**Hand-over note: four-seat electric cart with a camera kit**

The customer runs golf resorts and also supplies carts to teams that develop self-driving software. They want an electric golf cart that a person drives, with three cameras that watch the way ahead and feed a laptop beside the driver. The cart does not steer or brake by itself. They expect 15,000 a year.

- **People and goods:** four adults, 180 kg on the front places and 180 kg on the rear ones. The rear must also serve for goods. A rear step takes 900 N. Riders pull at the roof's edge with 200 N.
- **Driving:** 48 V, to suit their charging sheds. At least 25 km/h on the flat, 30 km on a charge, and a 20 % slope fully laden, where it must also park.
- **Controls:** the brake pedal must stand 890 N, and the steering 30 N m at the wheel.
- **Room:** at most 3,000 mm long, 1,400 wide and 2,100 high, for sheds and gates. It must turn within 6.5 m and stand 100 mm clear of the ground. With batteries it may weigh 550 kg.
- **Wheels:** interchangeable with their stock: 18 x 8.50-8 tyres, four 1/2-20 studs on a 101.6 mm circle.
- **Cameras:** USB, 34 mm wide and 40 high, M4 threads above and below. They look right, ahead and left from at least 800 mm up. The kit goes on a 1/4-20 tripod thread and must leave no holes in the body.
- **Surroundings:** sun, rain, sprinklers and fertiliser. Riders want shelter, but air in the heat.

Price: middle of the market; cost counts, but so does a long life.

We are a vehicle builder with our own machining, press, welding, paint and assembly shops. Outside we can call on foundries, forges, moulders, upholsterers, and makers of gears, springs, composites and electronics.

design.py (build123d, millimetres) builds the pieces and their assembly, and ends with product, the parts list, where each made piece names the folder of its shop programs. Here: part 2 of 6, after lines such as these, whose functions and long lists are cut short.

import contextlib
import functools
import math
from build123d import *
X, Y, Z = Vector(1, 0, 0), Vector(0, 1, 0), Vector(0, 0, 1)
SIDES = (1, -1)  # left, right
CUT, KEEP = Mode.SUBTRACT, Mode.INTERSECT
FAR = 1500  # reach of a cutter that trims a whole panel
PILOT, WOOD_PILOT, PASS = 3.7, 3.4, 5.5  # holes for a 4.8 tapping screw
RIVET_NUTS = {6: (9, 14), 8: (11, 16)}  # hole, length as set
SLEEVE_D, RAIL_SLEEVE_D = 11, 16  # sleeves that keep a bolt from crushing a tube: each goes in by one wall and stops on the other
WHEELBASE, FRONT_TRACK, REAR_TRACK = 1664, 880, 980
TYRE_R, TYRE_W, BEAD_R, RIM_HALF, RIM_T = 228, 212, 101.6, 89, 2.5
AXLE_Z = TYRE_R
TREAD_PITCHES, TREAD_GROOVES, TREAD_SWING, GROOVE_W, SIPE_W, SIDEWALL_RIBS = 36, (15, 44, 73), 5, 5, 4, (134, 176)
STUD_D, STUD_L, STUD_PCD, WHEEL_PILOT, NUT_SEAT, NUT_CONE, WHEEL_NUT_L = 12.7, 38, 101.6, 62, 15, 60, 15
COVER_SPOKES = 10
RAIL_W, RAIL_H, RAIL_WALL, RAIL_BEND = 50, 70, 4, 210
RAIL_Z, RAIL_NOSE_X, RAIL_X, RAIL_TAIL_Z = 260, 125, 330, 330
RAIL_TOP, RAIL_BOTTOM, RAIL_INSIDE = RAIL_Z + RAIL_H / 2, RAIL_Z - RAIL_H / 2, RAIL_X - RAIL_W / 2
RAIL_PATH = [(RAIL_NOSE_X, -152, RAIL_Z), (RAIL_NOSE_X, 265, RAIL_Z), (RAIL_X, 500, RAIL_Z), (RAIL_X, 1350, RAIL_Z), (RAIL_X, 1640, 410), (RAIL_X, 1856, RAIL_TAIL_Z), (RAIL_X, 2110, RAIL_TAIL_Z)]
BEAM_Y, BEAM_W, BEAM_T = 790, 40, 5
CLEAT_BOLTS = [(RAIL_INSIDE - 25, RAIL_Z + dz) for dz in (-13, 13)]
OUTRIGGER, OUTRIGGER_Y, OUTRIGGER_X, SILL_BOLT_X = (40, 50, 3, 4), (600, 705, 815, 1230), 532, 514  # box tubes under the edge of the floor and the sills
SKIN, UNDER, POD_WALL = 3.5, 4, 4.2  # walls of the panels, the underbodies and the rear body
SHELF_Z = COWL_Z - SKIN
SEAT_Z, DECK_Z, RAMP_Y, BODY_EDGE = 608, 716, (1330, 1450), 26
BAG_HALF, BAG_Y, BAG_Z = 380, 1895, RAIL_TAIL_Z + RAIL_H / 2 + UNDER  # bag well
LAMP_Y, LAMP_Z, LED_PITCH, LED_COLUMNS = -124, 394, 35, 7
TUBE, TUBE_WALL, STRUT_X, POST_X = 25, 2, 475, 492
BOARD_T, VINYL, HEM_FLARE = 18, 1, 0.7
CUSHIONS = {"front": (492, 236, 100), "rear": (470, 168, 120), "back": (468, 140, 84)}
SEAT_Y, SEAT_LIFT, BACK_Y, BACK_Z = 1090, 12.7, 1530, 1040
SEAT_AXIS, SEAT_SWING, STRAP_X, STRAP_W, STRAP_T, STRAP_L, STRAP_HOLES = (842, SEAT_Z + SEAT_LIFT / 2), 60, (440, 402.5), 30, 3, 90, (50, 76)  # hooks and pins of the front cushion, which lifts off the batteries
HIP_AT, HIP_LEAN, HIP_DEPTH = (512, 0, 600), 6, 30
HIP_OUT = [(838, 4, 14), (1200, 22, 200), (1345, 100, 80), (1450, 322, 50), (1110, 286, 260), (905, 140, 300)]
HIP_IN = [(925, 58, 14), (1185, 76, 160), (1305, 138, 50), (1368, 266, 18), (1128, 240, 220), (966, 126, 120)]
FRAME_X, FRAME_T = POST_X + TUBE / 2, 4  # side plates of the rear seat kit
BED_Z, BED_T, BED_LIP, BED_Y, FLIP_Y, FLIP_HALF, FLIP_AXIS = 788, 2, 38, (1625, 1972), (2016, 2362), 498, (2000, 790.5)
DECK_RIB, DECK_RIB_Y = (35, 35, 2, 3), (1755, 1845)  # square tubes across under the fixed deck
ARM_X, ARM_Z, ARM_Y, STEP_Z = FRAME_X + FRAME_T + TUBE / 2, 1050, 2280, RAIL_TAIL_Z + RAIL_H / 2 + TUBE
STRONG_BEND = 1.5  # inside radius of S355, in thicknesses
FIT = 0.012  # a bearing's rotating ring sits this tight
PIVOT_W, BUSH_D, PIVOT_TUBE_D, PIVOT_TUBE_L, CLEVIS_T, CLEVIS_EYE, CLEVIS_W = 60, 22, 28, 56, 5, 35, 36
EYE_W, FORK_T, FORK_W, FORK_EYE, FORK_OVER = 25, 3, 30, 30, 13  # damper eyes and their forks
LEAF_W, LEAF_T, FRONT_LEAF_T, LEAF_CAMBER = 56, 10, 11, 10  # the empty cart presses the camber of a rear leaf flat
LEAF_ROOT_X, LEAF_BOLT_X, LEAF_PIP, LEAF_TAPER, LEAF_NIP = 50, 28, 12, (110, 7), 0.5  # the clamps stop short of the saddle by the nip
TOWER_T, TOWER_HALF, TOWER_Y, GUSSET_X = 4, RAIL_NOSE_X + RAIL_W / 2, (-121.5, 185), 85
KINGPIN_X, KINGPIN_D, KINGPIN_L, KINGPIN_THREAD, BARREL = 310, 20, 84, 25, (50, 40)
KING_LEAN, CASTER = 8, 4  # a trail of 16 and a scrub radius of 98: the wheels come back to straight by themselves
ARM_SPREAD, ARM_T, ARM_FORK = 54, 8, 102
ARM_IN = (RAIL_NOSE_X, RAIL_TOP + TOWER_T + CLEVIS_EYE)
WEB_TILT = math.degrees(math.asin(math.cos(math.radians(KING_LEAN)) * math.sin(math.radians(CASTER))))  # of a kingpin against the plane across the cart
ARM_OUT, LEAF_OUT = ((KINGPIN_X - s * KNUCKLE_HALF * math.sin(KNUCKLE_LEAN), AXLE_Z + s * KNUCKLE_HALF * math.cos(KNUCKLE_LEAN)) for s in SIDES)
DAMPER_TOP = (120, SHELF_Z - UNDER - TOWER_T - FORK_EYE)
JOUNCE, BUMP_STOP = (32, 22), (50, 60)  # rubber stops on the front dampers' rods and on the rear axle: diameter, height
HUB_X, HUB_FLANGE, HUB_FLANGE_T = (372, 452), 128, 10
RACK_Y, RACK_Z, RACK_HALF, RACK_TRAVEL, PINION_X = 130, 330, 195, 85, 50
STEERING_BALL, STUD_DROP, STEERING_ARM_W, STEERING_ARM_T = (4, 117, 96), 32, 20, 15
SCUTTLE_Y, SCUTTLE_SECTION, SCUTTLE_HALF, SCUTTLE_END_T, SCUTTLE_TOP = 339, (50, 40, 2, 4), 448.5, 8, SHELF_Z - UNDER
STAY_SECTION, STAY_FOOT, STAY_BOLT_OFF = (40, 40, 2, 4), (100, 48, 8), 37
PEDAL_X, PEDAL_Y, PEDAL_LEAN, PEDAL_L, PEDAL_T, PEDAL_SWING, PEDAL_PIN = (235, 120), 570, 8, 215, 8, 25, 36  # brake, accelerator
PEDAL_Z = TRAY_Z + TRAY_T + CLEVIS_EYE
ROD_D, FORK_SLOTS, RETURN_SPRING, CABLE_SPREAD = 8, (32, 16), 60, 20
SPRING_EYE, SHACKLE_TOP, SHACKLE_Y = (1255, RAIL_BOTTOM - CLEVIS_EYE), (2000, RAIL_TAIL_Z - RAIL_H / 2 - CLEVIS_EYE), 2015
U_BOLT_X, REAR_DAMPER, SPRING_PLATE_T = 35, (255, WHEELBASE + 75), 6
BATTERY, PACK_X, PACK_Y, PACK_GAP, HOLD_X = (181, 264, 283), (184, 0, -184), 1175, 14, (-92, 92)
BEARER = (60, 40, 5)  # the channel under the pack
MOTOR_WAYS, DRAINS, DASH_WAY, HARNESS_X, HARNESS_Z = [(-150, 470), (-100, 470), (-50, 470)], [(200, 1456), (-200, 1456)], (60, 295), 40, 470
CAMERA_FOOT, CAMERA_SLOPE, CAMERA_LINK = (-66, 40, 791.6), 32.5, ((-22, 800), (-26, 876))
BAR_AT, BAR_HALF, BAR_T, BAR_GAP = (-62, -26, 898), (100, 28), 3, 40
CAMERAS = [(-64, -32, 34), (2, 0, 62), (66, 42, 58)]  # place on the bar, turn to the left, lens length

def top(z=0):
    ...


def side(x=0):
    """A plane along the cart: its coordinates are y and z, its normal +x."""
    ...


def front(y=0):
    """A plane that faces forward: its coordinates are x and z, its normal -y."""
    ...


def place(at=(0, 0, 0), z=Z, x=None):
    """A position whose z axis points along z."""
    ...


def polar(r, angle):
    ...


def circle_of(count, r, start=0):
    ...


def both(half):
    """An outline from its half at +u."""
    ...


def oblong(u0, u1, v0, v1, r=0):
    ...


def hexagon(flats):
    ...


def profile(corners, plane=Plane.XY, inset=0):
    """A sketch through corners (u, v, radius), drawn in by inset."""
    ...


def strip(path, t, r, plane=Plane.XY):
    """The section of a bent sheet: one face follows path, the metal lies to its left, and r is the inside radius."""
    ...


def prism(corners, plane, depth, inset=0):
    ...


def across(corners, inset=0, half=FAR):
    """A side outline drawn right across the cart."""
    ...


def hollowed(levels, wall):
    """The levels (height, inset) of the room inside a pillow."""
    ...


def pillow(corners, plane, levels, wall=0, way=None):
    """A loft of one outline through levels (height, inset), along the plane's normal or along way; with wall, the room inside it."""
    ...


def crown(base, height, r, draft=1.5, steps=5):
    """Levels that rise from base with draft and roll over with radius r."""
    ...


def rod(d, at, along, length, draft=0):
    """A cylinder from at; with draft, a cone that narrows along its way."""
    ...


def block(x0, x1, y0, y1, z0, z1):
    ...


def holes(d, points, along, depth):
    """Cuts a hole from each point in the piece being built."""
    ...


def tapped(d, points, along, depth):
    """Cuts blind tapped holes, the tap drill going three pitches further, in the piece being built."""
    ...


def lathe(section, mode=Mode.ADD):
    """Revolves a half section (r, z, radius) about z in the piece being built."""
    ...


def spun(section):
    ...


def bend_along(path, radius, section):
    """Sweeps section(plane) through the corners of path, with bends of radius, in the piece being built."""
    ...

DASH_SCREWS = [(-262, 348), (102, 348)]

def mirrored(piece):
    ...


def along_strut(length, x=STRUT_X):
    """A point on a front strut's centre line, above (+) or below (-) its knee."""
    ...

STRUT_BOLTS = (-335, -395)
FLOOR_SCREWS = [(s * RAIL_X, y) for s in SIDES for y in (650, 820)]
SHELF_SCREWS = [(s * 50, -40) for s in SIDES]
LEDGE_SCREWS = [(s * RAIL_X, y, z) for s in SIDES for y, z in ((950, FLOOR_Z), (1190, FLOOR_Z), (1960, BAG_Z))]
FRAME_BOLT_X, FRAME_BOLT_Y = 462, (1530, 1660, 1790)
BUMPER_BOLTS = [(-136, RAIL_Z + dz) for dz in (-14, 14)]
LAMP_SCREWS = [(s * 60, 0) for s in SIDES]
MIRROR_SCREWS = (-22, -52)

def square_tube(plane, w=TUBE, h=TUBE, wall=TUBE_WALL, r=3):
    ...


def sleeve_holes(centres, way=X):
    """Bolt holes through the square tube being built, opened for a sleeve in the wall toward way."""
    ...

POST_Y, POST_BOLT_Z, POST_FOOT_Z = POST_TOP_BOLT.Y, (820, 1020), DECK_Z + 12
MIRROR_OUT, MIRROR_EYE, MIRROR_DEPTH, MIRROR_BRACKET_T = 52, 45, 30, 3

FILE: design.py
def make_mirror_bracket():
    """x points back from the strut's rear face, y up the strut."""
    with BuildPart() as bracket:
        extrude(strip([(MIRROR_OUT + 14, MIRROR_BRACKET_T), (0, MIRROR_BRACKET_T), (0, -64)], MIRROR_BRACKET_T, 3, top(-12)), 24)
        holes(PASS, [(0, v, 0) for v in MIRROR_SCREWS], X, MIRROR_BRACKET_T)
        holes(6.6, [(MIRROR_OUT, 0, 0)], Y, MIRROR_BRACKET_T)
    return bracket.part


# ---------------------------------------------------------------- seats


def cushion_outline(kind):
    half, depth, _ = CUSHIONS[kind]
    if kind == "back":
        return both([(half, -depth, 80), (half, depth, 95), (150, depth, 300), (0, depth - 30, 300)])
    return oblong(-half, half, -depth, depth, 70)


@functools.cache
def cushion_shell(kind, wall=0):
    return pillow(cushion_outline(kind), top(), [(0, -HEM_FLARE), *crown(BOARD_T + 2, CUSHIONS[kind][2], 48, 3, 6)], wall)


BACK_BRACKET_X, BACK_BRACKET_Z = 430, 42
FLIP_SCREWS = [(x, y) for x in (-380, 380) for y in (-110, 110)]
HIP_BOLTS = [(466, 960), (466, 1020), (416, 1000), (466, 1160), (466, 1215), (416, 1200)]
TEE_NUTS, TEE_NUT_HOLE, TEE_NUT_FLANGE = [(s * x, y - SEAT_Y) for s in SIDES for x, y in HIP_BOLTS], 10, (22, 1.5)
BOARD_PILOTS = {"front": [(s * STRAP_X[1], SEAT_AXIS[0] + d - SEAT_Y) for s in SIDES for d in STRAP_HOLES], "rear": FLIP_SCREWS, "back": [(s * BACK_BRACKET_X, v * BACK_BRACKET_Z + d) for s in SIDES for v in SIDES for d in (-18, 18)]}


def make_board(kind):
    with BuildPart() as board:
        extrude(profile(cushion_outline(kind), inset=VINYL), BOARD_T)
        holes(WOOD_PILOT, [(x, y, 0) for x, y in BOARD_PILOTS[kind]], Z, BOARD_T)
        if kind == "front":
            holes(TEE_NUT_HOLE, [(x, y, 0) for x, y in TEE_NUTS], Z, BOARD_T)
    return board.part


def nut_pockets():
    return [rod(TEE_NUT_FLANGE[0] + 2, (x, y, BOARD_T - 1), Z, TEE_NUT_FLANGE[1] + 1.5, 5) for x, y in TEE_NUTS]


def make_foam(kind):
    with BuildPart() as foam:
        add(cushion_shell(kind, VINYL))
        split(bisect_by=top(BOARD_T))
        if kind == "front":
            add(nut_pockets(), mode=CUT)
    return foam.part


def make_vinyl(kind):
    with BuildPart() as cover:
        add(cushion_shell(kind))
        add(cushion_shell(kind, VINYL), mode=CUT)
        split(bisect_by=top(VINYL))
    return cover.part


STRAP_EYE, HOOK_GAP, HOOK_H, HOOK_FINGER = SEAT_LIFT / 2 - STRAP_T / 2, 6.3, 14, 12


def make_seat_strap():
    """Half a hinge, its eye rolled round a 6 bolt."""
    with BuildPart() as strap:
        leaf(-STRAP_L, 0, STRAP_T, STRAP_W, STRAP_EYE)
        holes(PASS, [(-d, 0, -STRAP_T) for d in STRAP_HOLES], Z, 2 * STRAP_T)
    return strap.part


def make_seat_hook():
    """One finger stands behind the seat's pin and one before it: the seat is lifted straight out."""
    under, half = -STRAP_T / 2, STRAP_W / 2
    with BuildPart() as hook:
        extrude(profile(oblong(-STRAP_L, -16, -half, half), top(under)), STRAP_T)
        for x, y in ((-HOOK_GAP / 2, half), (HOOK_GAP / 2 + STRAP_T, HOOK_FINGER - half)):
            extrude(strip([(-20, under), (x, under), (x, under + HOOK_H)], STRAP_T, STRAP_T, front(y)), HOOK_FINGER)
        holes(PASS, [(-d, 0, -STRAP_T) for d in STRAP_HOLES], Z, 2 * STRAP_T)
    return hook.part


HIP = place(HIP_AT, (*polar(1, -HIP_LEAN)[:1], 0, polar(1, -HIP_LEAN)[1]), Y)  # x runs back, y up, z outboard
HIP_BOSSES = [(905, 78, 155), (918, 104, 150), (950, 140, 135), (980, 45, 90), (1170, 50, 90), (1220, 62, 110), (1340, 150, 155), (1359, 192, 155)]  # each with the way of its rib


def hip_shell(wall=0):
    levels = [(-2, 0), (17, 0.5), (24, 3), (28, 7), (HIP_DEPTH, 13)]
    opening = [(h - 2 * (k == 0) + 2 * (k == 4), -inset - 4 * (k == 4)) for k, (h, inset) in enumerate(hollowed(levels, wall))]
    return pillow(HIP_OUT, top(), levels, wall) - pillow(HIP_IN, top(), opening)


def hip_cores():
    ribs = [Pos(u, v) * Rot(0, 0, angle) * pillow(oblong(-46, 46, -1.3, 1.3), top(HIP_DEPTH), [(0, 0), (3 - HIP_DEPTH, 0.3)]) for u, v, angle in HIP_BOSSES]
    bores = [rod(PILOT + 0.1, (u, v, -1), Z, 26, 0.5) for u, v, _ in HIP_BOSSES]
    return [hip_shell(SKIN) - ribs - [rod(8.4, (u, v, -1), Z, 32, -0.6) for u, v, _ in HIP_BOSSES], block(0, 2 * FAR, -FAR, FAR, -100, 0), *bores]


def make_left_hip_restraint():
    with BuildPart() as hip:
        add(hip_shell())
        add(hip_cores(), mode=CUT)
    return hip.part


def make_right_hip_restraint():
    return mirrored(make_left_hip_restraint())


HIP_BRACKET_T, HIP_FLANGE_X, HIP_BEND_Y = 6, 484, (875, 1235)
HIP_BRACKET_Z = SEAT_Z + SEAT_LIFT - HIP_BRACKET_T
HIP_KNEE = HIP_AT[0] + (HIP_BRACKET_Z - HIP_AT[2]) * math.tan(math.radians(HIP_LEAN))


def make_hip_bracket():
    """Two tabs under the seat's board, and a fork that follows the restraint half way up its legs."""
    (y0, y1), rise = HIP_BEND_Y, polar(20, 90 - HIP_LEAN)
    fork = [(y0, 32), (y1, 32), (y1, 48, 6), (1338, 108, 60), (1382, 200, 8), (1346, 214, 8), (1311, 134, 56), (1187, 70, 166), (915, 51, 14), (974, 148, 8), (944, 162, 8), (911, 132, 60), (y0, 60, 30)]
    tabs = [(HIP_FLANGE_X + 1, y0), (HIP_FLANGE_X + 1, y1), (398, y1, 14), (398, 1176, 14), (474, 1130, 20), (474, 1054, 20), (398, 1022, 14), (398, 978, 14), (470, 920, 20), (470, y0, 8)]
    with BuildPart() as bracket:
        extrude(strip([(HIP_FLANGE_X, HIP_BRACKET_Z), (HIP_KNEE, HIP_BRACKET_Z), (HIP_KNEE + rise[0], HIP_BRACKET_Z + rise[1])], HIP_BRACKET_T, 10, front(y1)), y1 - y0)
        add([prism(tabs, top(HIP_BRACKET_Z), HIP_BRACKET_T), prism(fork, Plane(HIP), -HIP_BRACKET_T)])
        holes(9, [(x, y, HIP_BRACKET_Z) for x, y in HIP_BOLTS], Z, HIP_BRACKET_T)
        add([HIP * rod(PASS, (u, v, 1), -Z, 8) for u, v, _ in HIP_BOSSES], mode=CUT)
    return bracket.part


def make_right_hip_bracket():
    return mirrored(make_hip_bracket())


BACK_GAP, BACK_BOLT = 50, 27


def make_back_bracket():
    """Its knee is the origin; x points outboard, y away from the board."""
    with BuildPart() as bracket:
        extrude(strip([(BACK_BRACKET_X - 16 - FRAME_X, 0), (0, 0), (0, 40)], FRAME_T, STRONG_BEND * FRAME_T, top(-32)), 64)
        holes(PASS, [(BACK_BRACKET_X - FRAME_X, 0, d) for d in (-18, 18)], Y, FRAME_T)
        holes(6.6, [(0, BACK_BOLT, d) for d in (-18, 18)], -X, FRAME_T)
    return bracket.part


BACK_BOLTS = [(BACK_Y - v * (BACK_GAP / 2 - BACK_BOLT), BACK_Z + v * BACK_BRACKET_Z + d) for v in SIDES for d in (-18, 18)]
BED_BOLTS, ARM_BOLTS = [(y, BED_Z - 24) for y in (1700, 1900)], [(y, ARM_Z) for y in (1675, 1720)]


def make_left_seat_frame():
    outline = [(1500, 700), (1820, 700), (1820, 745), (2022, 745, 20), (2022, 808, 20), (1792, 808, 30), (1792, 1068, 16), (1615, 1068, 20), (1615, 1122, 16), (1500, 1122, 16)]
    with BuildPart() as frame:
        extrude(strip([(440, DECK_Z), (FRAME_X + FRAME_T, DECK_Z), (FRAME_X + FRAME_T, 1200)], FRAME_T, 4, front(2100)), 700)
        add(across(outline), mode=KEEP)
        extrude(profile(oblong(1630, 1755, 835, 1015, 18), side(FRAME_X)), FRAME_T, mode=CUT)
        holes(9, [(FRAME_BOLT_X, y, DECK_Z) for y in FRAME_BOLT_Y], Z, FRAME_T)
        holes(9, [(FRAME_X, y, z) for y, z in [*ARM_BOLTS, *((POST_Y, z) for z in POST_BOLT_Z)]], X, FRAME_T)
        holes(8.2, [(FRAME_X, *FLIP_AXIS)], X, FRAME_T)
        holes(6.6, [(FRAME_X, y, z) for y, z in BACK_BOLTS + BED_BOLTS], X, FRAME_T)
    return frame.part


def make_right_seat_frame():
    return mirrored(make_left_seat_frame())


def tray(half, y0, y1):
    """A deck with four lips turned down and open corners, its top at z = 0."""
    clear = 2 * BED_T + 1
    extrude(strip([(half, -BED_LIP), (half, 0), (-half, 0), (-half, -BED_LIP)], BED_T, BED_T, front(y1 - clear)), y1 - y0 - 2 * clear)
    extrude(strip([(y1, -BED_LIP), (y1, 0), (y0, 0), (y0, -BED_LIP)], BED_T, BED_T, side(clear - half)), 2 * (half - clear))


def make_fixed_deck():
    with BuildPart() as deck:
        tray(FRAME_X, *BED_Y)
        for s in SIDES:
            holes(6.6, [(s * FRAME_X, y, z - BED_Z) for y, z in BED_BOLTS], -s * X, BED_T)
    return deck.part


def make_deck_rib():
    """It ends short of the bends of the deck's side lips."""
    half = FRAME_X - 2 * BED_T - 0.1
    with BuildPart() as rib:
        extrude(square_tube(side(-half), *DECK_RIB), 2 * half)
    return rib.part


def make_flip_deck():
    half = (FLIP_Y[1] - FLIP_Y[0]) / 2
    with BuildPart() as deck:
        tray(FLIP_HALF, -half, half)
        holes(PASS, [(x, y, 0) for x, y in FLIP_SCREWS], -Z, BED_T)
    return deck.part


def make_hinge_strap():
    with BuildPart() as strap:
        extrude(profile([(-13, 13, 12), (-13, -13, 12), (24, -38, 10), (130, -38, 5), (130, -8, 5), (30, -8, 20), (10, 13, 12)]), FRAME_T)
        holes(8.2, [(0, 0, 0)], Z, FRAME_T)
    return strap.part


ARM_PATH, ARM_BEND, STEP_T, STEP_Y = [(0, 1655, ARM_Z), (0, ARM_Y, ARM_Z), (0, ARM_Y, STEP_Z - 2)], 90, 3, (2020, ARM_Y + 20)
STEP_BOLT_Y, STEP_SIDE_BOLT, STOP_ANGLE = (2048, 2090), (ARM_Y, STEP_Z + 30), (25, 25, 4)


def make_arm_rail():
    with BuildPart() as rail:
        bend_along(ARM_PATH, ARM_BEND, square_tube)
        sleeve_holes([(0, y, z) for y, z in [*ARM_BOLTS, STEP_SIDE_BOLT]])
    return rail.part


def angle_section(a, b, t):
    return [(0, 0), (a, 0), (a, t), (t, t), (t, b), (0, b)]


def make_tube_plug(w=TUBE, h=TUBE, wall=TUBE_WALL, r=3):
    with BuildPart() as plug:
        outline = oblong(-w / 2, w / 2, -h / 2, h / 2, r)
        add([pillow(outline, top(), [(0, 0), (2.5, 0), (4, 1.5)]), prism(outline, top(), -9, wall + 1.2)])
        add([prism(outline, top(-2.8 * k), 0.9, wall - 0.03) for k in range(1, 4)])
    return plug.part


def make_deck_stop():
    with BuildPart() as stop:
        extrude(profile(angle_section(*STOP_ANGLE), top(-10)), 20)
    return stop.part


def make_step():
    """Its ends are turned up to the arm rails, its long edges down."""
    half, (y0, y1), clear = FRAME_X + FRAME_T, STEP_Y, 2 * STEP_T + 1
    with BuildPart() as step:
        extrude(strip([(-half, 46), (-half, 0), (half, 0), (half, 46)], STEP_T, STEP_T, front(y1 - clear)), y1 - y0 - 2 * clear)
        extrude(strip([(y1, 1 - TUBE), (y1, STEP_T), (y0, STEP_T), (y0, 1 - TUBE)], STEP_T, STEP_T, side(clear - half)), 2 * (half - clear))
        holes(9, [(s * RAIL_X, y, 0) for s in SIDES for y in STEP_BOLT_Y], Z, STEP_T)
        for s in SIDES:
            holes(9, [(s * half, STEP_SIDE_BOLT[0], STEP_SIDE_BOLT[1] - STEP_Z)], -s * X, STEP_T)
    return step.part


def make_step_bearer():
    with BuildPart() as bearer:
        extrude(square_tube(front(STEP_Y[1] - 8)), STEP_Y[1] - STEP_Y[0] - 16)
        sleeve_holes([(0, y, 0) for y in STEP_BOLT_Y], Z)
    return bearer.part


# ---------------------------------------------------------------- camera kit

CAMERA_BASE = place(CAMERA_FOOT, (0, *polar(1, 90 + CAMERA_SLOPE)))
LINK_X, LINK_T, CAMERA_PAD, GRIP_T = BAR_AT[0] - 2, 20, 4, 1  # a rubber washer lies in each clamp of the link
LINK_L = math.dist(*CAMERA_LINK)
BAR_POSTS = [(-94, 21), (-30, -21), (32, -21), (94, 21)]


def make_camera_pad():
    with BuildPart() as pad:
        lathe([(0, -0.6), (35, -0.6), (35, 1), (33, CAMERA_PAD), (0, CAMERA_PAD)])
    return pad.part


def make_camera_base():
    """A round foot with its lock lever and a tapped lug for the arm."""
    y, z = CAMERA_LINK[0]
    lug = CAMERA_BASE.inverse() * (prism([(y - 11, z - 10, 9), (y + 40, z - 2), (y + 44, z + 26, 10), (y - 11, z + 10, 9)], side(LINK_X - 12), 12) - rod(5, (LINK_X - 12, y, z), X, 12))
    with BuildPart() as base:
        lathe([(0, CAMERA_PAD), (32, CAMERA_PAD), (32, 9), (22, 16), (15, 18), (15, 28, 3), (0, 28)])
        add(lug)
        extrude(profile([(-6, 27), (30, 22, 3), (32, 30, 3), (4, 42, 8), (-10, 36, 4)], side(-8)), 16)
    return base.part


LINK_OUTLINE = [(-11, -12, 10), (14, -12, 14), (LINK_L / 2, 4, 26), (LINK_L - 14, -12, 14), (LINK_L + 11, -12, 10), (LINK_L + 11, 12, 10), (LINK_L / 2, 32, 50), (-11, 12, 10)]


def link_shell(wall=0):
    return pillow(LINK_OUTLINE, top(-1), [(0, 0), (LINK_T - 1, 0.4), (LINK_T + 1, 2)], wall)


def link_cores():
    eyes = [(0, 0, -2), (LINK_L, 0, -2)]
    return [link_shell(2.5) - [rod(10, p, Z, LINK_T + 4, -0.6) for p in eyes], block(-200, 200, -200, 200, -100, 0), *(rod(5.7, p, Z, LINK_T + 4, 0.6) for p in eyes)]


def make_camera_link():
    with BuildPart() as link:
        add(link_shell())
        add(link_cores(), mode=CUT)
    return link.part


HEAD_DROP, HEAD_L, HEAD_THREAD = BAR_AT[2] - CAMERA_LINK[1][1], 38, 9


def make_camera_head():
    """The block under the bar, with a 1/4-20 tripod thread; z runs along the pivot."""
    with BuildPart() as head:
        extrude(profile([(-11, -11, 10), (11, -11, 10), (11, HEAD_DROP), (-11, HEAD_DROP)]), HEAD_L)
        tapped(5, [(0, 0, HEAD_L)], -Z, 14)
        tapped(6.35, [(0, HEAD_DROP, HEAD_THREAD)], -Y, 10)
    return head.part


TRIPOD_HOLE = (LINK_X - HEAD_L + HEAD_THREAD - BAR_AT[0], 0)


def make_camera_plate():
    with BuildPart() as plate:
        extrude(profile(oblong(-BAR_HALF[0], BAR_HALF[0], -BAR_HALF[1], BAR_HALF[1], 4)), BAR_T)
        holes(4.5, [(x, y, 0) for x, y in BAR_POSTS] + [(c[0], 0, 0) for c in CAMERAS], Z, BAR_T)
        holes(6.6, [(*TRIPOD_HOLE, 0)], Z, BAR_T)
    return plate.part


def make_camera():
    """A USB machine-vision camera with a C-mount, looking along -y."""
    with BuildPart() as camera:
        extrude(profile(oblong(-17, 17, -17, 19, 3)), BAR_GAP)
        add([rod(30, (0, -17, BAR_GAP / 2), -Y, 5), block(-6, 6, 19, 27, 14, 22)])
        holes(25.4, [(0, -22, BAR_GAP / 2)], Y, 6)
        holes(4, [(0, 0, 0), (0, 0, BAR_GAP - 8)], Z, 8)
    return camera.part


def make_lens(length):
    """A C-mount lens (1 inch x 32) with focus and iris rings."""
    with BuildPart() as lens:
        lathe([(0, -4), (12.7, -4), (12.7, 0), (14, 0), (14, 5), (16, 5), (16, 13), (14.5, 13), (14.5, 17), (16, 17), (16, length - 8), (15, length - 8), (15, length), (12, length), (10, length - 4), (0, length - 2)])
    return lens.part


def make_laptop():
    with BuildPart() as laptop:
        extrude(profile(oblong(-170, 170, 0, 240, 10)), 12)
        extrude(profile(oblong(-170, 170, 0, 238, 10), Plane((0, 3, 6), X, (0, *polar(1, 194)))), 5)
        extrude(profile(oblong(-140, 140, 25, 135, 3), top(11)), 1, mode=CUT)
    return laptop.part


# ---------------------------------------------------------------- standard parts

HEX = {4: (7, 2.8, 3.2), 5: (8, 3.5, 4.7), 6: (10, 4, 5.2), 8: (13, 5.3, 6.8), 10: (16, 6.4, 8.4), 12: (18, 7.5, 10.8), 16: (24, 10, 14.8)}  # across flats, head, nut
BUTTON = {4: (7.6, 2.2, 2.5), 5: (9.5, 2.75, 3), 6: (10.5, 3.3, 4), 6.35: (11, 3.3, 4), 8: (14, 4.4, 5)}  # head, its height, key
BEARINGS = {"6004": (20, 42, 12), "6005": (25, 47, 12), "6204": (20, 47, 14), "6304": (20, 52, 15), "6206": (30, 62, 16), "6008": (40, 68, 15)}


@functools.cache
def hex_bolt(d, length):
    with BuildPart() as bolt:
        extrude(profile(hexagon(HEX[d][0])), HEX[d][1])
        add(rod(d, (0, 0, 0), -Z, length))
    return bolt.part


@functools.cache
def button_screw(d, length):
    head, high, key = BUTTON[d]
    with BuildPart() as screw:
        lathe([(0, -length), (d / 2, -length), (d / 2, 0), (head / 2, 0), (head / 2, 0.15 * high), (0.38 * head, 0.68 * high), (0.2 * head, high), (0, high)])
        extrude(profile(hexagon(key), top(0.4 * high)), high, mode=CUT)
    return screw.part


@functools.cache
def cap_screw(d, length):
    with BuildPart() as screw:
        lathe([(0, -length), (d / 2, -length), (d / 2, 0), (5, 0), (5, d), (0, d)])
        extrude(profile(hexagon(5), top(d / 2)), d, mode=CUT)
    return screw.part


@functools.cache
def sunk_screw(length):
    with BuildPart() as screw:
        lathe([(0, -length), (3, -length), (3, -3.72), (6.72, 0), (0, 0)])
        extrude(profile(hexagon(4), top(-2.3)), 3, mode=CUT)
    return screw.part


@functools.cache
def tapping_screw(d, length):
    with BuildPart() as screw:
        lathe([(0, -length), (0.1 * d, -length), (d / 2, 0.8 * d - length), (d / 2, 0), (0.95 * d, 0), (0.95 * d, 0.48 * d), (0.64 * d, 0.83 * d), (0, 0.83 * d)])
        add([block(-a * d, a * d, -b * d, b * d, 0.4 * d, d) for a, b in ((0.45, 0.1), (0.1, 0.45))], mode=CUT)
    return screw.part


@functools.cache
def nut(d, locking=True):
    flats, _, high = HEX[d]
    with BuildPart() as piece:
        extrude(profile(hexagon(flats)), high)
        if locking:
            add(rod(0.93 * flats, (0, 0, high), Z, 0.3 * d))
        holes(d, [(0, 0, 0)], Z, 2 * d)
    return piece.part


@functools.cache
def ring(bore, outside, length):
    with BuildPart() as piece:
        lathe(oblong(bore / 2, outside / 2, 0, length))
    return piece.part


def bearing(size, outer):
    bore, outside, width = BEARINGS[size]
    race = bore + 0.32 * (outside - bore)
    return ring(race + 0.1, outside, width) if outer else ring(bore, race, width)


def large_bearing(size, outer):
    """One ring of a bearing, with the track of its balls as a ridge."""
    bore, outside, width = BEARINGS[size]
    r, play = (bore + 0.32 * (outside - bore)) / 2, 0.03 * outer
    track = [(r + play, 0), (r + play, 5 - play), (r + 3 + play, 5 - play), (r + 3 + play, width - 5 + play), (r + play, width - 5 + play), (r + play, width)]
    with BuildPart() as piece:
        lathe(track + [(outside / 2, z) if outer else (bore / 2, z, 1.1) for z in (width, 0)])
    return piece.part


def shaft_seal(bore, outside):
    with BuildPart() as seal:
        lathe([(bore / 2 + 1.5, 0), (outside / 2, 0), (outside / 2, 7), (outside / 2 - 1.5, 7), (outside / 2 - 1.5, 1.5), (bore / 2 + 2, 1.5), (bore / 2 + 2, 6.5), (bore / 2 + 1.2, 6.5), (bore / 2 - 0.3, 5)])
    return seal.part


def make_dowel(d, length):
    with BuildPart() as pin:
        lathe(stepped([(0, d), (length, 0)], d / 10))
    return pin.part


def make_seat_foot():
    with BuildPart() as foot:
        lathe([(0, 0), (15, 0), (15, -SEAT_LIFT), (0, -SEAT_LIFT)])
    return foot.part


def make_deck_foot():
    with BuildPart() as foot:
        lathe(oblong(0, 15, -2 * (FLIP_AXIS[1] - BED_Z), 0))
    return foot.part


def make_rivet_nut(d):
    # its thin head sinks flush and its collar folds behind the wall: neither is drawn
    hole, length = RIVET_NUTS[d]
    with BuildPart() as piece:
        lathe([(hole / 2, 0), (hole / 2, -length), (d / 2, -length), (d / 2, -length + d + 1), (d / 2 + 0.5, -length + d + 1), (d / 2 + 0.5, 0)])
    return piece.part


def make_tee_nut():
    # its four prongs aren't drawn
    (d, t), r = TEE_NUT_FLANGE, TEE_NUT_HOLE / 2 + 0.02
    with BuildPart() as piece:
        lathe([(4, t), (d / 2, t), (d / 2, 0), (r, 0), (r, t - 15), (4, t - 15)])
    return piece.part


def make_grommet(hole, wall):
    """Its groove takes the wall, which lies from z = 0 up."""
    r = hole / 2
    with BuildPart() as grommet:
        lathe([(r - 2, -2), (r + 1, -2), (r + 1.5, 0), (r, 0), (r, wall), (r + 3, wall), (r + 3, wall + 2), (r - 2, wall + 2)])
    return grommet.part


def make_sheath_end():
    """A hollow screw that two nuts hold in the cross member's web; it is swaged on the sheath."""
    with BuildPart() as end:
        lathe(oblong(3.6, 6, -30, 18))
    return end.part


def make_circlip():
    with BuildPart() as clip:
        lathe(oblong(SEAT_D / 2 - 3.5, CLIP_GROOVE[0] / 2 - 0.05, 0, 2))
        add(block(0, 40, -4, 4, 0, 2), mode=CUT)
    return clip.part


def make_thumb_screw():
    with BuildPart() as screw:
        lathe([(0, -30), (2.5, -30), (2.5, 0), (5.5, 0), (4, 14), (0, 14)])
        extrude(profile(both([(4, 10), (10, 14, 3), (10, 24, 4)]), front(2.5)), 5)
    return screw.part


def make_standoff():
    with BuildPart() as post:
        extrude(profile(hexagon(7)), BAR_GAP)
        holes(4, [(0, 0, 0), (0, 0, BAR_GAP - 10)], Z, 10)
    return post.part


# ---------------------------------------------------------------- frame

ARM_BOLTS_Y = (ARM_SPREAD, -ARM_SPREAD)
RAIL_FLARE = (Vector(RAIL_PATH[2]) - Vector(RAIL_PATH[1])).normalized()
STAY_X = RAIL_NOSE_X + (SCUTTLE_Y - RAIL_PATH[1][1]) * RAIL_FLARE.X / RAIL_FLARE.Y

def stay_foot(s):
    """Where a post of the scuttle stands on its rail; x runs along the rail."""
    return place((s * STAY_X, SCUTTLE_Y, RAIL_TOP), Z, (s * RAIL_FLARE.X, RAIL_FLARE.Y, 0))


def stay_bolts(s):
    return [stay_foot(s) * Pos(v * STAY_BOLT_OFF, 0, 0) for v in SIDES]


def rail_nuts(s):
    """The thread and the place of each rivet nut in a rail."""
    on_top = [(6, x, y, RAIL_TOP) for x, y in FLOOR_SCREWS] + [(6, x, y, z - UNDER) for x, y, z in LEDGE_SCREWS] + [(8, s * RAIL_X, y, BAG_Z - UNDER) for y in STEP_BOLT_Y]
    outside = [(6, TOWER_HALF, y, z) for y, z in BUMPER_BOLTS] + [(8, SUPPORT_PATH[0][0], y, z) for y, z in SUPPORT_BOLTS]
    return [(d, Pos(x, y, z)) for d, x, y, z in on_top if x * s > 0] + [(d, place((s * x, y, z), s * X)) for d, x, y, z in outside] + [(8, at) for at in (place((s * RAIL_X, PACK_Y, RAIL_BOTTOM), -Z), *stay_bolts(s))]


def make_rail(s):
    with BuildPart() as rail:
        bend_along([(s * x, y, z) for x, y, z in RAIL_PATH], RAIL_BEND, lambda plane: square_tube(plane, RAIL_W, RAIL_H, RAIL_WALL, 5))
        for d, way in ((RAIL_SLEEVE_D, Z), (11, -Z)):
            holes(d, [(s * RAIL_NOSE_X, y, RAIL_Z) for y in ARM_BOLTS_Y], way, RAIL_H)
        add([at * rod(RIVET_NUTS[d][0], (0, 0, 1), -Z, 10) for d, at in rail_nuts(s)], mode=CUT)
    return rail.part


DECK_UNDER = DECK_Z - POD_WALL - UNDER
SUPPORT_T, SUPPORT_BOLTS = 5, [(y, 385) for y in (1605, 1715)]
SUPPORT_PATH = [(RAIL_X + RAIL_W / 2, 360), (RAIL_X + RAIL_W / 2, 530), (430, DECK_UNDER), (482, DECK_UNDER)]


def make_deck_support():
    """Leads the weight of the rear seat past the wheel into the rail; y = 0 is its middle."""
    middle = FRAME_BOLT_Y[1]
    with BuildPart() as support:
        extrude(strip(SUPPORT_PATH[::-1], SUPPORT_T, 8, front(150)), 300)
        add(across(both([(80, SUPPORT_PATH[0][1], 12), (150, 510), (150, DECK_Z)])), mode=KEEP)
        holes(9, [(SUPPORT_PATH[0][0], y - middle, z) for y, z in SUPPORT_BOLTS], X, SUPPORT_T)
        holes(9, [(FRAME_BOLT_X, y - middle, DECK_UNDER) for y in FRAME_BOLT_Y], -Z, SUPPORT_T)
    return support.part


def make_outrigger():
    """Its root is the origin; x points outboard."""
    root = RAIL_X + RAIL_W / 2
    with BuildPart() as outrigger:
        extrude(square_tube(side(), *OUTRIGGER), OUTRIGGER_X - root)
        holes(RIVET_NUTS[6][0], [(SILL_BOLT_X - root, 0, 0)], -Z, OUTRIGGER[1])
    return outrigger.part


def make_scuttle_beam():
    """The dash's screws are driven up through it."""
    with BuildPart() as beam:
        extrude(square_tube(side(-SCUTTLE_HALF), *SCUTTLE_SECTION), 2 * SCUTTLE_HALF)
        holes(12, [(x, y - SCUTTLE_Y, -SCUTTLE_SECTION[1]) for x, y in DASH_SCREWS], Z, 2 * SCUTTLE_SECTION[1])
    return beam.part


def make_scuttle_end():
    """Closes the beam, and is tapped for the bolts of a strut."""
    front_y, back_y = SCUTTLE_Y - 35, SCUTTLE_Y + 39
    with BuildPart() as plate:
        extrude(profile([(front_y, SCUTTLE_TOP, 5), (front_y, 505, 12), (345, 480, 12), (back_y, 480, 8), (back_y, SCUTTLE_TOP, 12)]), SCUTTLE_END_T)
        holes(8, [(at.Y, at.Z, 0) for at in map(along_strut, STRUT_BOLTS)], Z, SCUTTLE_END_T)
    return plate.part


def make_column_stay():
    """A post of the scuttle; it stands behind the wheel at full lock."""
    with BuildPart() as stay:
        extrude(square_tube(top(), *STAY_SECTION), SCUTTLE_TOP - SCUTTLE_SECTION[1] - RAIL_TOP - STAY_FOOT[2])
    return stay.part


def make_stay_foot():
    length, width, t = STAY_FOOT
    with BuildPart() as foot:
        extrude(profile(oblong(-length / 2, length / 2, -width / 2, width / 2, 8)), t)
        holes(9, [(v * STAY_BOLT_OFF, 0, 0) for v in SIDES], Z, t)
    return foot.part


def make_battery_bearer():
    with BuildPart() as bearer:
        extrude(profile(channel_section(*BEARER), side(-RAIL_X - RAIL_W / 2)), 2 * RAIL_X + RAIL_W)
        holes(9, [(x, 0, 0) for x in (-RAIL_X, *HOLD_X, RAIL_X)], Z, BEARER[2])
    return bearer.part


ROD_Z = PEDAL_Z + PEDAL_PIN * math.cos(math.radians(PEDAL_LEAN))
BEAM_SECTION = both([(BEAM_W / 2, -RAIL_H / 2), (BEAM_W / 2, BEAM_T - RAIL_H / 2), (BEAM_T / 2, BEAM_T - RAIL_H / 2), (BEAM_T / 2, RAIL_H / 2 - BEAM_T), (BEAM_W / 2, RAIL_H / 2 - BEAM_T), (BEAM_W / 2, RAIL_H / 2)])
BRAKE_CABLE_X = [PEDAL_X[0] + s * CABLE_SPREAD for s in SIDES]


def make_cross_member():
    with BuildPart() as beam:
        extrude(profile(BEAM_SECTION, side(0.5 - RAIL_INSIDE)), 2 * RAIL_INSIDE - 1)
        holes(9, [(s * x, -5, z - RAIL_Z) for s in SIDES for x, z in CLEAT_BOLTS], Y, 10)
        holes(12.5, [(x, -5, ROD_Z - RAIL_Z) for x in BRAKE_CABLE_X], Y, 10)
        holes(20, [(HARNESS_X, -5, 0)], Y, 10)
    return beam.part


CLEAT, CLEAT_L, DAMPER_ANGLE, HANGER = (40, 40, 6), 48, (70, 70, 10), (52, 5)  # stock angles; height and wall of the spring hangers
SHACKLE_EYE = both([(30, 0), (30, 5), (18, 24), (18, CLEVIS_EYE + 8), (8, CLEVIS_EYE + 18)])


def make_cleat():
    with BuildPart() as cleat:
        extrude(profile(angle_section(*CLEAT), top(-CLEAT_L / 2)), CLEAT_L)
        holes(9, [(RAIL_INSIDE - x, 0, z - RAIL_Z) for x, z in CLEAT_BOLTS], Y, CLEAT[2])
    return cleat.part


def channel_section(w, h, t):
    return both([(w / 2, 0), (w / 2, h), (w / 2 - t, h), (w / 2 - t, t)])


def make_spring_hanger():
    width = PIVOT_W + 2 * HANGER[1]
    with BuildPart() as hanger:
        extrude(profile(channel_section(width, *HANGER), front(25)), 50)
        holes(10.2, [(-width / 2, 0, CLEVIS_EYE)], X, width)
    return hanger.part


def make_shackle_hanger():
    """An eye for a pivot bush."""
    with BuildPart() as hanger:
        extrude(profile(SHACKLE_EYE, side(-PIVOT_TUBE_L / 2)), PIVOT_TUBE_L)
        holes(BUSH_D, [(-PIVOT_TUBE_L / 2, 0, CLEVIS_EYE)], X, PIVOT_TUBE_L)
    return hanger.part


def make_damper_bracket():
    with BuildPart() as bracket:
        extrude(profile(angle_section(*DAMPER_ANGLE), top(-30)), 60)
        holes(9, [(RAIL_INSIDE - REAR_DAMPER[0], 0, 0)], Y, DAMPER_ANGLE[2])
    return bracket.part


# ---------------------------------------------------------------- suspension


def clevis(inside, t, r, eye, width, bore, over=16, round_=14):
    """A U whose web lies on z = 0, with a pivot along x."""
    half = inside / 2 + t
    extrude(strip([(-half, eye + 20), (-half, 0), (half, 0), (half, eye + 20)], t, r, front(width / 2)), width)
    add(across([(-width / 2, -1), (width / 2, -1), (width / 2, eye + over, round_), (-width / 2, eye + over, round_)]), mode=KEEP)
    holes(10.2, [(-half, 0, eye)], X, 2 * half)
    holes(bore, [(0, 0, 0)], Z, t)


def make_clevis():
    with BuildPart() as piece:
        clevis(PIVOT_W, CLEVIS_T, STRONG_BEND * CLEVIS_T, CLEVIS_EYE, CLEVIS_W, 10.5)
    return piece.part


def make_knuckle_clevis():
    """Its web is square to the kingpin, its legs to the pivot; the kingpin's end is the origin."""
    slope, off = math.tan(math.radians(WEB_TILT)), KINGPIN_L / 2 * math.sin(math.radians(WEB_TILT))
    near, far, way = PIVOT_W / 2 + CLEVIS_T - off, -PIVOT_W / 2 - CLEVIS_T - off, Vector(slope, 0, 1).normalized()
    with BuildPart() as piece:
        extrude(strip([(far, 60), (far, -far * slope), (near, -near * slope), (near, 60)], CLEVIS_T, STRONG_BEND * CLEVIS_T, front(CLEVIS_W / 2)), CLEVIS_W)
        add(across(both([(CLEVIS_W / 2, -10), (CLEVIS_W / 2, CLEVIS_EYE + 16, 14)])), mode=KEEP)
        holes(10.2, [(far, 0, CLEVIS_EYE)], X, near - far)
        holes(10.5, [-way], way, CLEVIS_T + 2)
    return piece.part


def make_damper_fork():
    with BuildPart() as piece:
        clevis(EYE_W + 0.4, FORK_T, FORK_T, FORK_EYE, FORK_W, 8.5, FORK_OVER, 0)
    return piece.part


def make_pivot_tube():
    with BuildPart() as tube:
        lathe(oblong(BUSH_D / 2, PIVOT_TUBE_D / 2, -PIVOT_TUBE_L / 2, PIVOT_TUBE_L / 2))
    return tube.part


def make_pivot_bush():
    with BuildPart() as bush:
        lathe(oblong(5.05, BUSH_D / 2 + 0.02, 0.1 - PIVOT_W / 2, PIVOT_W / 2 - 0.1))
    return bush.part


ARM_L, ARM_DIP = math.dist(ARM_IN, ARM_OUT), math.degrees(math.atan2(ARM_IN[1] - ARM_OUT[1], ARM_OUT[0] - ARM_IN[0]))


def make_arm_plate():
    r, half = PIVOT_TUBE_D / 2, PIVOT_TUBE_L / 2 - 2
    edge = [(48, ARM_SPREAD - half, 12), (r, ARM_SPREAD - half), (r, ARM_SPREAD + half), (36, ARM_SPREAD + half, 20), (ARM_L - 44, half, 20), (ARM_L - r, half)]
    with BuildPart() as plate:
        extrude(profile(edge + [(c[0], -c[1], *c[2:]) for c in edge[::-1]], top(-ARM_T / 2)), ARM_T)
    return plate.part


RACK_BOLTS = [(x, RACK_Y + dy) for x in (-62, 8) for dy in (-32, 32)]


def make_tower():
    """Carries the upper arms, the rack, the dampers, the lamp and the front of the underbody."""
    top_z = SHELF_Z - UNDER
    with BuildPart() as tower:
        extrude(strip([(28, top_z), (TOWER_Y[0], top_z), (TOWER_Y[0], RAIL_TOP), (TOWER_Y[1], RAIL_TOP)], TOWER_T, STRONG_BEND * TOWER_T, side(-TOWER_HALF)), 2 * TOWER_HALF)
        holes(11, [(s * RAIL_NOSE_X, y, RAIL_TOP) for s in SIDES for y in ARM_BOLTS_Y], Z, TOWER_T)
        holes(9, [(x, y, RAIL_TOP) for x, y in RACK_BOLTS], Z, TOWER_T)
        holes(6.6, [(x, y, top_z) for x, y in SHELF_SCREWS], -Z, TOWER_T)
        holes(PASS, [(x, TOWER_Y[0], LAMP_Z + y) for x, y in LAMP_SCREWS], Y, TOWER_T)
        holes(30, [(0, TOWER_Y[0], LAMP_Z)], Y, TOWER_T)
    return tower.part


def make_tower_gusset():
    """Holds the tower's top against the dampers."""
    y, low, high = TOWER_Y[0] + TOWER_T, RAIL_TOP + TOWER_T, SHELF_Z - UNDER - TOWER_T - 0.2
    with BuildPart() as gusset:
        extrude(profile([(y, low, 8), (50, low), (24, high), (y, high, 8)]), TOWER_T)
        extrude(profile([(y + 30, low + 30, 20), (14, low + 30, 20), (-6, high - 36, 20), (y + 30, high - 36, 20)]), TOWER_T, mode=CUT)
    return gusset.part


EYE_WRAP, CLAMP_W, CLAMP_T, SADDLE_T = 280, 40, 25, 5
REAR_LEAF_HALF = (SHACKLE_Y - SPRING_EYE[0]) / 2
REAR_LEAF_Z, LEAF_Z = SPRING_EYE[1] - (BUSH_D + LEAF_T) / 2, LEAF_OUT[1] + (BUSH_D + FRONT_LEAF_T) / 2
SADDLE_Z = LEAF_Z + FRONT_LEAF_T / 2


def leaf(start, end, t, w, r):
    """A straight strip with an eye of radius r rolled up, or of -r rolled down, at its end."""
    section = oblong(-t / 2, t / 2, -w / 2, w / 2)
    extrude(profile(section, Plane((start, 0, 0), Z, X)), end - start)
    revolve(profile(section, Plane((end, 0, 0), Z, X)), Axis((end, 0, r), -Y * r), EYE_WRAP)


def make_front_leaf():
    """One leaf, flat as under the cart's weight, that tapers toward its closed eyes; a pip centres it in the saddle."""
    (length, tip), x, half = LEAF_TAPER, LEAF_OUT[0], FRONT_LEAF_T / 2
    eyes = [(s * x, -LEAF_W / 2, -half - BUSH_D / 2) for s in SIDES]
    with BuildPart() as spring:
        extrude(profile(both([(x, -half), (x, tip - half), (x - length, half)]), front(LEAF_W / 2)), LEAF_W)
        add([*(rod(BUSH_D + 2 * tip, at, Y, LEAF_W) for at in eyes), rod(LEAF_PIP, (0, 0, half), Z, 4, 5)])
        holes(BUSH_D, eyes, Y, LEAF_W)
    return spring.part


def make_rear_leaf():
    with BuildPart() as spring:
        leaf(0, REAR_LEAF_HALF, LEAF_T, LEAF_W, (BUSH_D + LEAF_T) / 2)
        mirror(about=Plane.YZ)
        holes(8.5, [(WHEELBASE - SPRING_EYE[0] - REAR_LEAF_HALF, 0, -LEAF_T)], Z, 2 * LEAF_T)
    return spring.part


def make_spring_saddle():
    """Ties the rails' noses together and carries the middle of the front leaf."""
    under = RAIL_BOTTOM - SADDLE_T
    with BuildPart() as saddle:
        extrude(strip(both([(-TOWER_HALF, under), (-96, under), (-LEAF_ROOT_X, SADDLE_Z)]), SADDLE_T, 6, front(78)), 156)
        holes(11, [(s * x, y, z) for s in SIDES for y in ARM_BOLTS_Y for x, z in ((RAIL_NOSE_X, under), (LEAF_BOLT_X, SADDLE_Z))], Z, SADDLE_T)
        holes(LEAF_PIP + 0.5, [(0, 0, SADDLE_Z)], Z, SADDLE_T)
    return saddle.part


CLAMP_L, CLAMP_RECESS, CLAMP_DEPTH = 140, LEAF_W + 1, FRONT_LEAF_T - LEAF_NIP


def make_leaf_clamp():
    with BuildPart() as clamp:
        extrude(profile(oblong(-CLAMP_W / 2, CLAMP_W / 2, -CLAMP_T, 0), front(CLAMP_L / 2)), CLAMP_L)
        extrude(profile(oblong(-CLAMP_W, CLAMP_W, -CLAMP_RECESS / 2, CLAMP_RECESS / 2)), -CLAMP_DEPTH, mode=CUT)
        holes(10, [(0, y, 0) for y in ARM_BOLTS_Y], -Z, CLAMP_T)
    return clamp.part


SHACKLE_L = math.dist(SHACKLE_TOP, (SHACKLE_Y, SPRING_EYE[1]))


def make_shackle():
    with BuildPart() as shackle:
        extrude(profile(oblong(-16, SHACKLE_L + 16, -16, 16, 15)), CLEVIS_T)
        holes(10.2, [(0, 0, 0), (SHACKLE_L, 0, 0)], Z, CLEVIS_T)
    return shackle.part


def upper_arm(s):
    """The frame of an upper arm: x runs from its inner pivot to its outer one."""
    return Rot(0, 0, 90 - 90 * s) * Pos(ARM_IN[0], 0, ARM_IN[1]) * Rot(0, ARM_DIP, 0)


def damper_ends(s, rear):
    if rear:
        foot = Vector(s * REAR_DAMPER[0], REAR_DAMPER[1], REAR_LEAF_Z - LEAF_T / 2 + FORK_EYE)
        return foot, foot + Z * DAMPER_L
    return (upper_arm(s) * Pos(ARM_FORK, 0, ARM_T / 2 + FORK_EYE)).position, Vector(s * DAMPER_TOP[0], 0, DAMPER_TOP[1])


DAMPER_L = math.dist(*damper_ends(1, False))
DAMPER_STROKE = {"front": (18.5, 15), "rear": (47.5, 23.5)}  # in, out
DAMPER_HEAD = DAMPER_L - 26  # under the top of the rod's dust cover
JOUNCE_LEFT = {"front": JOUNCE[1] / 2, "rear": 0}  # what is left of the rubber stop at the end of the stroke


def damper_eye(z):
    return rod(26, (-EYE_W / 2, 0, z), X, EYE_W) - rod(10.1, (-EYE_W / 2, 0, z), X, EYE_W)


def damper_piston(kind):
    return DAMPER_HEAD - JOUNCE_LEFT[kind] - 10 - sum(DAMPER_STROKE[kind])


def make_damper_body(kind):
    stroke_in = DAMPER_STROKE[kind][0]
    cap, floor = DAMPER_HEAD - JOUNCE_LEFT[kind] - stroke_in, damper_piston(kind) - 8 - stroke_in
    with BuildPart() as body:
        lathe([(0, 11), (9, 11), (9, 18), (18, 25), (18, cap), (6.05, cap), (6.05, cap - 10), (15.05, cap - 10), (15.05, floor), (0, floor)])
        add(damper_eye(0))
    return body.part


def make_damper_rod(kind):
    piston = damper_piston(kind)
    with BuildPart() as piece:
        lathe([(0, piston - 8), (15, piston - 8), (15, piston), (6, piston), (6, DAMPER_HEAD), (19, DAMPER_HEAD), (19, piston + 14), (20.5, piston + 14), (20.5, DAMPER_L - 24), (9, DAMPER_L - 18), (9, DAMPER_L - 11), (0, DAMPER_L - 11)])
        add(damper_eye(DAMPER_L))
    return piece.part


# ---------------------------------------------------------------- spindles and wheels


def make_kingpin():
    with BuildPart() as pin:
        lathe(stepped(KINGPIN))
        for s in SIDES:
            tapped(10, [(0, 0, s * KINGPIN_L / 2)], -s * Z, KINGPIN_THREAD)
    return pin.part


def stepped(steps, edge=0.5):
    """The half section of a shaft from (z, diameter to the next z) rows, its ends chamfered."""
    points = [p for (z, d), (end, _) in zip(steps, steps[1:]) for p in ((d / 2, z), (d / 2, end))]
    (r0, z0), (r1, z1) = points[0], points[-1]
    return [(0, z0), (r0 - edge, z0), (r0, z0 + edge), *points[1:-1], (r1, z1 - edge), (r1 - edge, z1), (0, z1)]


KINGPIN = [(-KINGPIN_L / 2, KINGPIN_D - 0.05), (KINGPIN_L / 2, 0)]
BARREL_L, KING_BUSH = KINGPIN_L - 4.5, 24  # two bush flanges and 0.5 of end play
BARREL_HALF = BARREL_L / 2 / math.cos(math.radians(KING_LEAN))  # between its mitred ends


def spindle_of(s):
    """The frame of a spindle, tipped back by the caster."""
    return Pos(s * KINGPIN_X, 0, AXLE_Z) * Rot(-CASTER, 0, 0)


def kingpin_of(s):
    return spindle_of(s) * Rot(0, -s * KING_LEAN, 0)


def track_ball(s):
    return spindle_of(s) * Pos(s * STEERING_BALL[0], *STEERING_BALL[1:])


def make_spindle_barrel():
    """Its bore leans toward -x, and its ends are square to the bore."""
    w, depth = BARREL
    way, rise = Vector(-math.sin(math.radians(KING_LEAN)), 0, math.cos(math.radians(KING_LEAN))), w / 2 * math.tan(math.radians(KING_LEAN))
    with BuildPart() as barrel:
        extrude(profile([(-w / 2, -BARREL_HALF - rise), (w / 2, rise - BARREL_HALF), (w / 2, BARREL_HALF + rise), (-w / 2, BARREL_HALF - rise)], front(depth / 2)), depth)
        holes(KING_BUSH, [way * -KINGPIN_L / 2], way, KINGPIN_L)
    return barrel.part


def make_kingpin_bush():
    with BuildPart() as bush:
        lathe([(KINGPIN_D / 2, 2), (15, 2), (15, 0), (KING_BUSH / 2 + 0.02, 0), (KING_BUSH / 2 + 0.02, -20), (KINGPIN_D / 2, -20)])
    return bush.part


STUB_AXLE = [(KINGPIN_X + BARREL[0] / 2, 31), (HUB_X[0], 25), (HUB_X[1] - 2, 13), (HUB_X[1] + 1.5, 16), (HUB_X[1] + 26, 0)]


def make_stub_axle():
    with BuildPart() as stub:
        lathe(stepped(STUB_AXLE, 1))
    return stub.part


def make_steering_arm():
    """A plate on edge that rises to the ball stud."""
    root, y, tip = BARREL[1] / 2, STEERING_BALL[1], STEERING_BALL[2] - STUD_DROP
    with BuildPart() as arm:
        extrude(profile([(root, -8), (y - 16, tip - STEERING_ARM_T, 12), (y + 14, tip - STEERING_ARM_T, 3), (y + 14, tip, 3), (y - 30, tip, 20), (root, 30)], side(-STEERING_ARM_W / 2)), STEERING_ARM_W)
        holes(10.5, [(0, y, tip)], -Z, STEERING_ARM_T)
    return arm.part


STUDS = circle_of(4, STUD_PCD / 2, 45)
STUD_HOLE, HUB_FACE, DRUM_FACE = 12.65, FRONT_TRACK / 2 - RIM_T, REAR_TRACK / 2 - RIM_T
HUB_OUTSIDE = [(HUB_X[0], WHEEL_PILOT), (HUB_FACE - HUB_FLANGE_T, HUB_FLANGE), (HUB_FACE, WHEEL_PILOT), (HUB_X[1], 0)]
HUB_BORE = [(HUB_X[0], 47 - FIT), (HUB_X[0] + 12, 41), (HUB_X[1] - 12, 47 - FIT), (HUB_X[1], 0)]


def bored(steps, edge=0.5):
    """The half section of a stepped bore, its mouths chamfered."""
    return stepped(steps, -edge)[:2] + [(steps[0][1] / 2, steps[0][0] + edge)] + stepped(steps)[3:-3] + [(steps[-2][1] / 2, steps[-1][0] - edge)] + stepped(steps, -edge)[-2:]


def make_front_hub():
    with BuildPart() as hub:
        lathe(stepped(HUB_OUTSIDE, 1))
        lathe(bored(HUB_BORE), CUT)
        holes(STUD_HOLE, [(x, y, HUB_FACE) for x, y in STUDS], -Z, HUB_FLANGE_T)
    return hub.part


def make_wheel_stud():
    with BuildPart() as stud:
        lathe([(0, -STUD_L), (STUD_D / 2 - 1, -STUD_L), (STUD_D / 2, 1 - STUD_L), (STUD_D / 2, 0), (9, 0), (9, 4), (0, 4)])
    return stud.part


def nut_cone(length):
    return rod(NUT_SEAT, (0, 0, 0), Z, length, -NUT_CONE / 2)


def make_wheel_nut():
    with BuildPart() as piece:
        extrude(profile(hexagon(19)), WHEEL_NUT_L)
        add(nut_cone(WHEEL_NUT_L), mode=KEEP)
        holes(STUD_D, [(0, 0, 0)], Z, WHEEL_NUT_L)
    return piece.part


RIM_PATH = [(WHEEL_PILOT / 2 + 0.25, 0), (91, 0), (93, 52), (BEAD_R, 66), (BEAD_R, RIM_HALF), (113, RIM_HALF)]
RIM_CLAMPS = circle_of(2, 70)  # holes that hold the outer half while its nut seats are cut


VALVE = place((91, 0, 34), -X)  # on the outer half's wall, pointing at the axle


def make_tyre_valve():
    with BuildPart() as valve:
        lathe([(0, -5), (7.5, -5), (7.5, -1.3), (5.75, -1.3), (5.75, 1.3), (6.5, 1.8), (4.5, 12), (3.8, 12), (3.8, 15), (4.6, 15), (4.6, 26), (0, 26)])
    return valve.part


def make_rim_half(outer):
    with BuildPart() as rim:
        revolve(strip(RIM_PATH, RIM_T, 6, Plane.XZ), Axis.Z)
        holes(NUT_SEAT, [(x, y, 0) for x, y in STUDS], Z, RIM_T)
        if outer:
            add([Pos(x, y) * nut_cone(RIM_T) for x, y in STUDS], mode=CUT)
            holes(6.6, [(x, y, 0) for x, y in RIM_CLAMPS], Z, RIM_T)
            add(VALVE * rod(11.5, (0, 0, -5), Z, 10), mode=CUT)
    return rim.part


def make_tyre():
    """A ribbed golf tyre: one pitch of its sawtooth tread, with sipes across the middle ribs and two ribs on each sidewall, repeated all round."""
    half, pitch = TYRE_W / 2, 360 / TREAD_PITCHES
    outside = [(BEAD_R - 0.3, 68), (BEAD_R - 0.3, 79), (116, 88), (118, 96), (160, half + 4, 90), (TYRE_R - 7, 95, 28), (TYRE_R + 2.5, 0, 500)]
    inside = [(112, 68), (128, 86), (160, half - 8, 80), (TYRE_R - 19, 85, 20), (TYRE_R - 11, 0, 500)]
    section = outside + [(c[0], -c[1], *c[2:]) for c in outside[-2::-1]] + [(c[0], -c[1], *c[2:]) for c in inside] + inside[-2::-1]
    step, start, (a, b, _) = TYRE_R * math.tan(math.radians(pitch / 2)), Plane.XZ.rotated((0, 0, -pitch / 2)), TREAD_GROOVES
    sipes = [[(-0.4 * s, s * a), (0.7 * s, s * (a + b) / 2), (-0.4 * s, s * b)] for s in SIDES] + [[(0.4, -a), (-0.6, -a / 2), (-0.1, 0), (-0.6, a / 2), (0.4, a)]]
    with BuildPart() as sector:
        revolve(profile(section, start), Axis.Z, pitch)
        for r, s in ((r, s) for r in SIDEWALL_RIBS for s in SIDES):
            revolve(profile(section, start, -1.2) & profile(oblong(r - 2, r + 2, s * (half - 8), s * (half + 8)), start), Axis.Z, pitch)
        for k, z in enumerate(s * z for s in SIDES for z in TREAD_GROOVES):
            swing = TREAD_SWING * (-1) ** k
            edge = [(-2 * step, z + swing), (-0.8 * step, z + swing), (0, z - swing), (0.8 * step, z + swing), (2 * step, z + swing)]
            extrude(profile([(y, v - GROOVE_W / 2) for y, v in edge] + [(y, v + GROOVE_W / 2) for y, v in edge[::-1]], side(TYRE_R - 7 - z * z / 1000)), 20, mode=CUT)
        for sipe in sipes:
            extrude(profile([(u * step - SIPE_W / 2, v) for u, v in sipe] + [(u * step + SIPE_W / 2, v) for u, v in sipe[::-1]], side(TYRE_R - 6)), 20, mode=CUT)
    return sector.part.fuse(*(Rot(0, 0, k * pitch) * sector.part for k in range(1, TREAD_PITCHES)), glue=True)


COVER_PATH = [(0, 105), (20, 105, 6), (27, 88, 3), (36, 86, 6), (72, 76, 4), (78, 90, 3), (85, 91, 2), (89, 99, 3), (104, 99, 12), (114, 94.5)]
COVER_T, COVER_SKIRT_Z, COVER_RING_Z, COVER_CORD, COVER_GAP = 2.2, 72, 78, 4, 3.3  # an O-ring, squeezed between skirt and rim, holds the cover


def make_cover_ring():
    with BuildPart() as cord:
        Torus(BEAD_R - RIM_T - COVER_GAP / 2, COVER_CORD / 2)
    return cord.part


def cover_shell(wall=0):
    dish = spun([(0, 60), *((r + 0.7 * wall * ((70 < r < 95) - (0 < r < 40)), z - wall, *rest) for r, z, *rest in COVER_PATH), (114.6, 60)])
    spokes = [Rot(0, 0, 360 * k / COVER_SPOKES) * pillow([(24, -5), (81, -8), (81, 8), (24, 5)], top(70), [(0, 0.7 * wall - 2.2), (20 - wall, 2.4 + 0.7 * wall)]) for k in range(COVER_SPOKES)]
    return dish + spokes


def cover_cores():
    seat = BEAD_R - RIM_T - COVER_GAP
    skirt = spun([(seat - 0.06, COVER_SKIRT_Z), (seat + 0.2, 98), (seat - 2.3, 98), (seat - 2, COVER_SKIRT_Z)])
    windows = [Rot(0, 0, 360 * (k + 0.5) / COVER_SPOKES) * pillow([(46, -4, 2), (68, -11, 3), (68, 11, 3), (46, 4, 2)], top(66), [(0, 0), (24, 0.6)]) for k in range(COVER_SPOKES)]
    return [cover_shell(COVER_T) - skirt, rod(400, (0, 0, 0), Z, 62), spun(oblong(113.5, 200, 50, 92.6)), *windows]


def make_wheel_cover():
    with BuildPart() as cover:
        add(cover_shell())
        add(cover_cores(), mode=CUT)
    return cover.part


# ---------------------------------------------------------------- gears


def pitch_radius(module, teeth, helix=0):
    return module * teeth / 2 / math.cos(math.radians(helix))


def flank(module, teeth, angle, helix=0, backlash=0.0, addendum=1.0, dedendum=1.25, steps=4):
    """Points (radius, half angle of the tooth) up an involute flank."""
    r = pitch_radius(module, teeth, helix)
    across_ = math.atan(math.tan(math.radians(angle)) / math.cos(math.radians(helix)))
    base, root, tip = r * math.cos(across_), r - dedendum * module, r + addendum * module
    involute = lambda a: math.tan(a) - a
    radii = [max(base, root) + (tip - max(base, root)) * (k / steps) ** 1.4 for k in range(steps + 1)]
    points = [(v, math.degrees(math.pi / 2 / teeth - backlash / 2 / r + involute(across_) - involute(math.acos(min(base / v, 1))))) for v in radii]
    return [(root, points[0][1])] * (root < base) + points


def toothed(points, teeth):
    return [polar(r, 360 * k / teeth + s * a) for k in range(teeth) for s in (-1, 1) for r, a in points[::-s]]
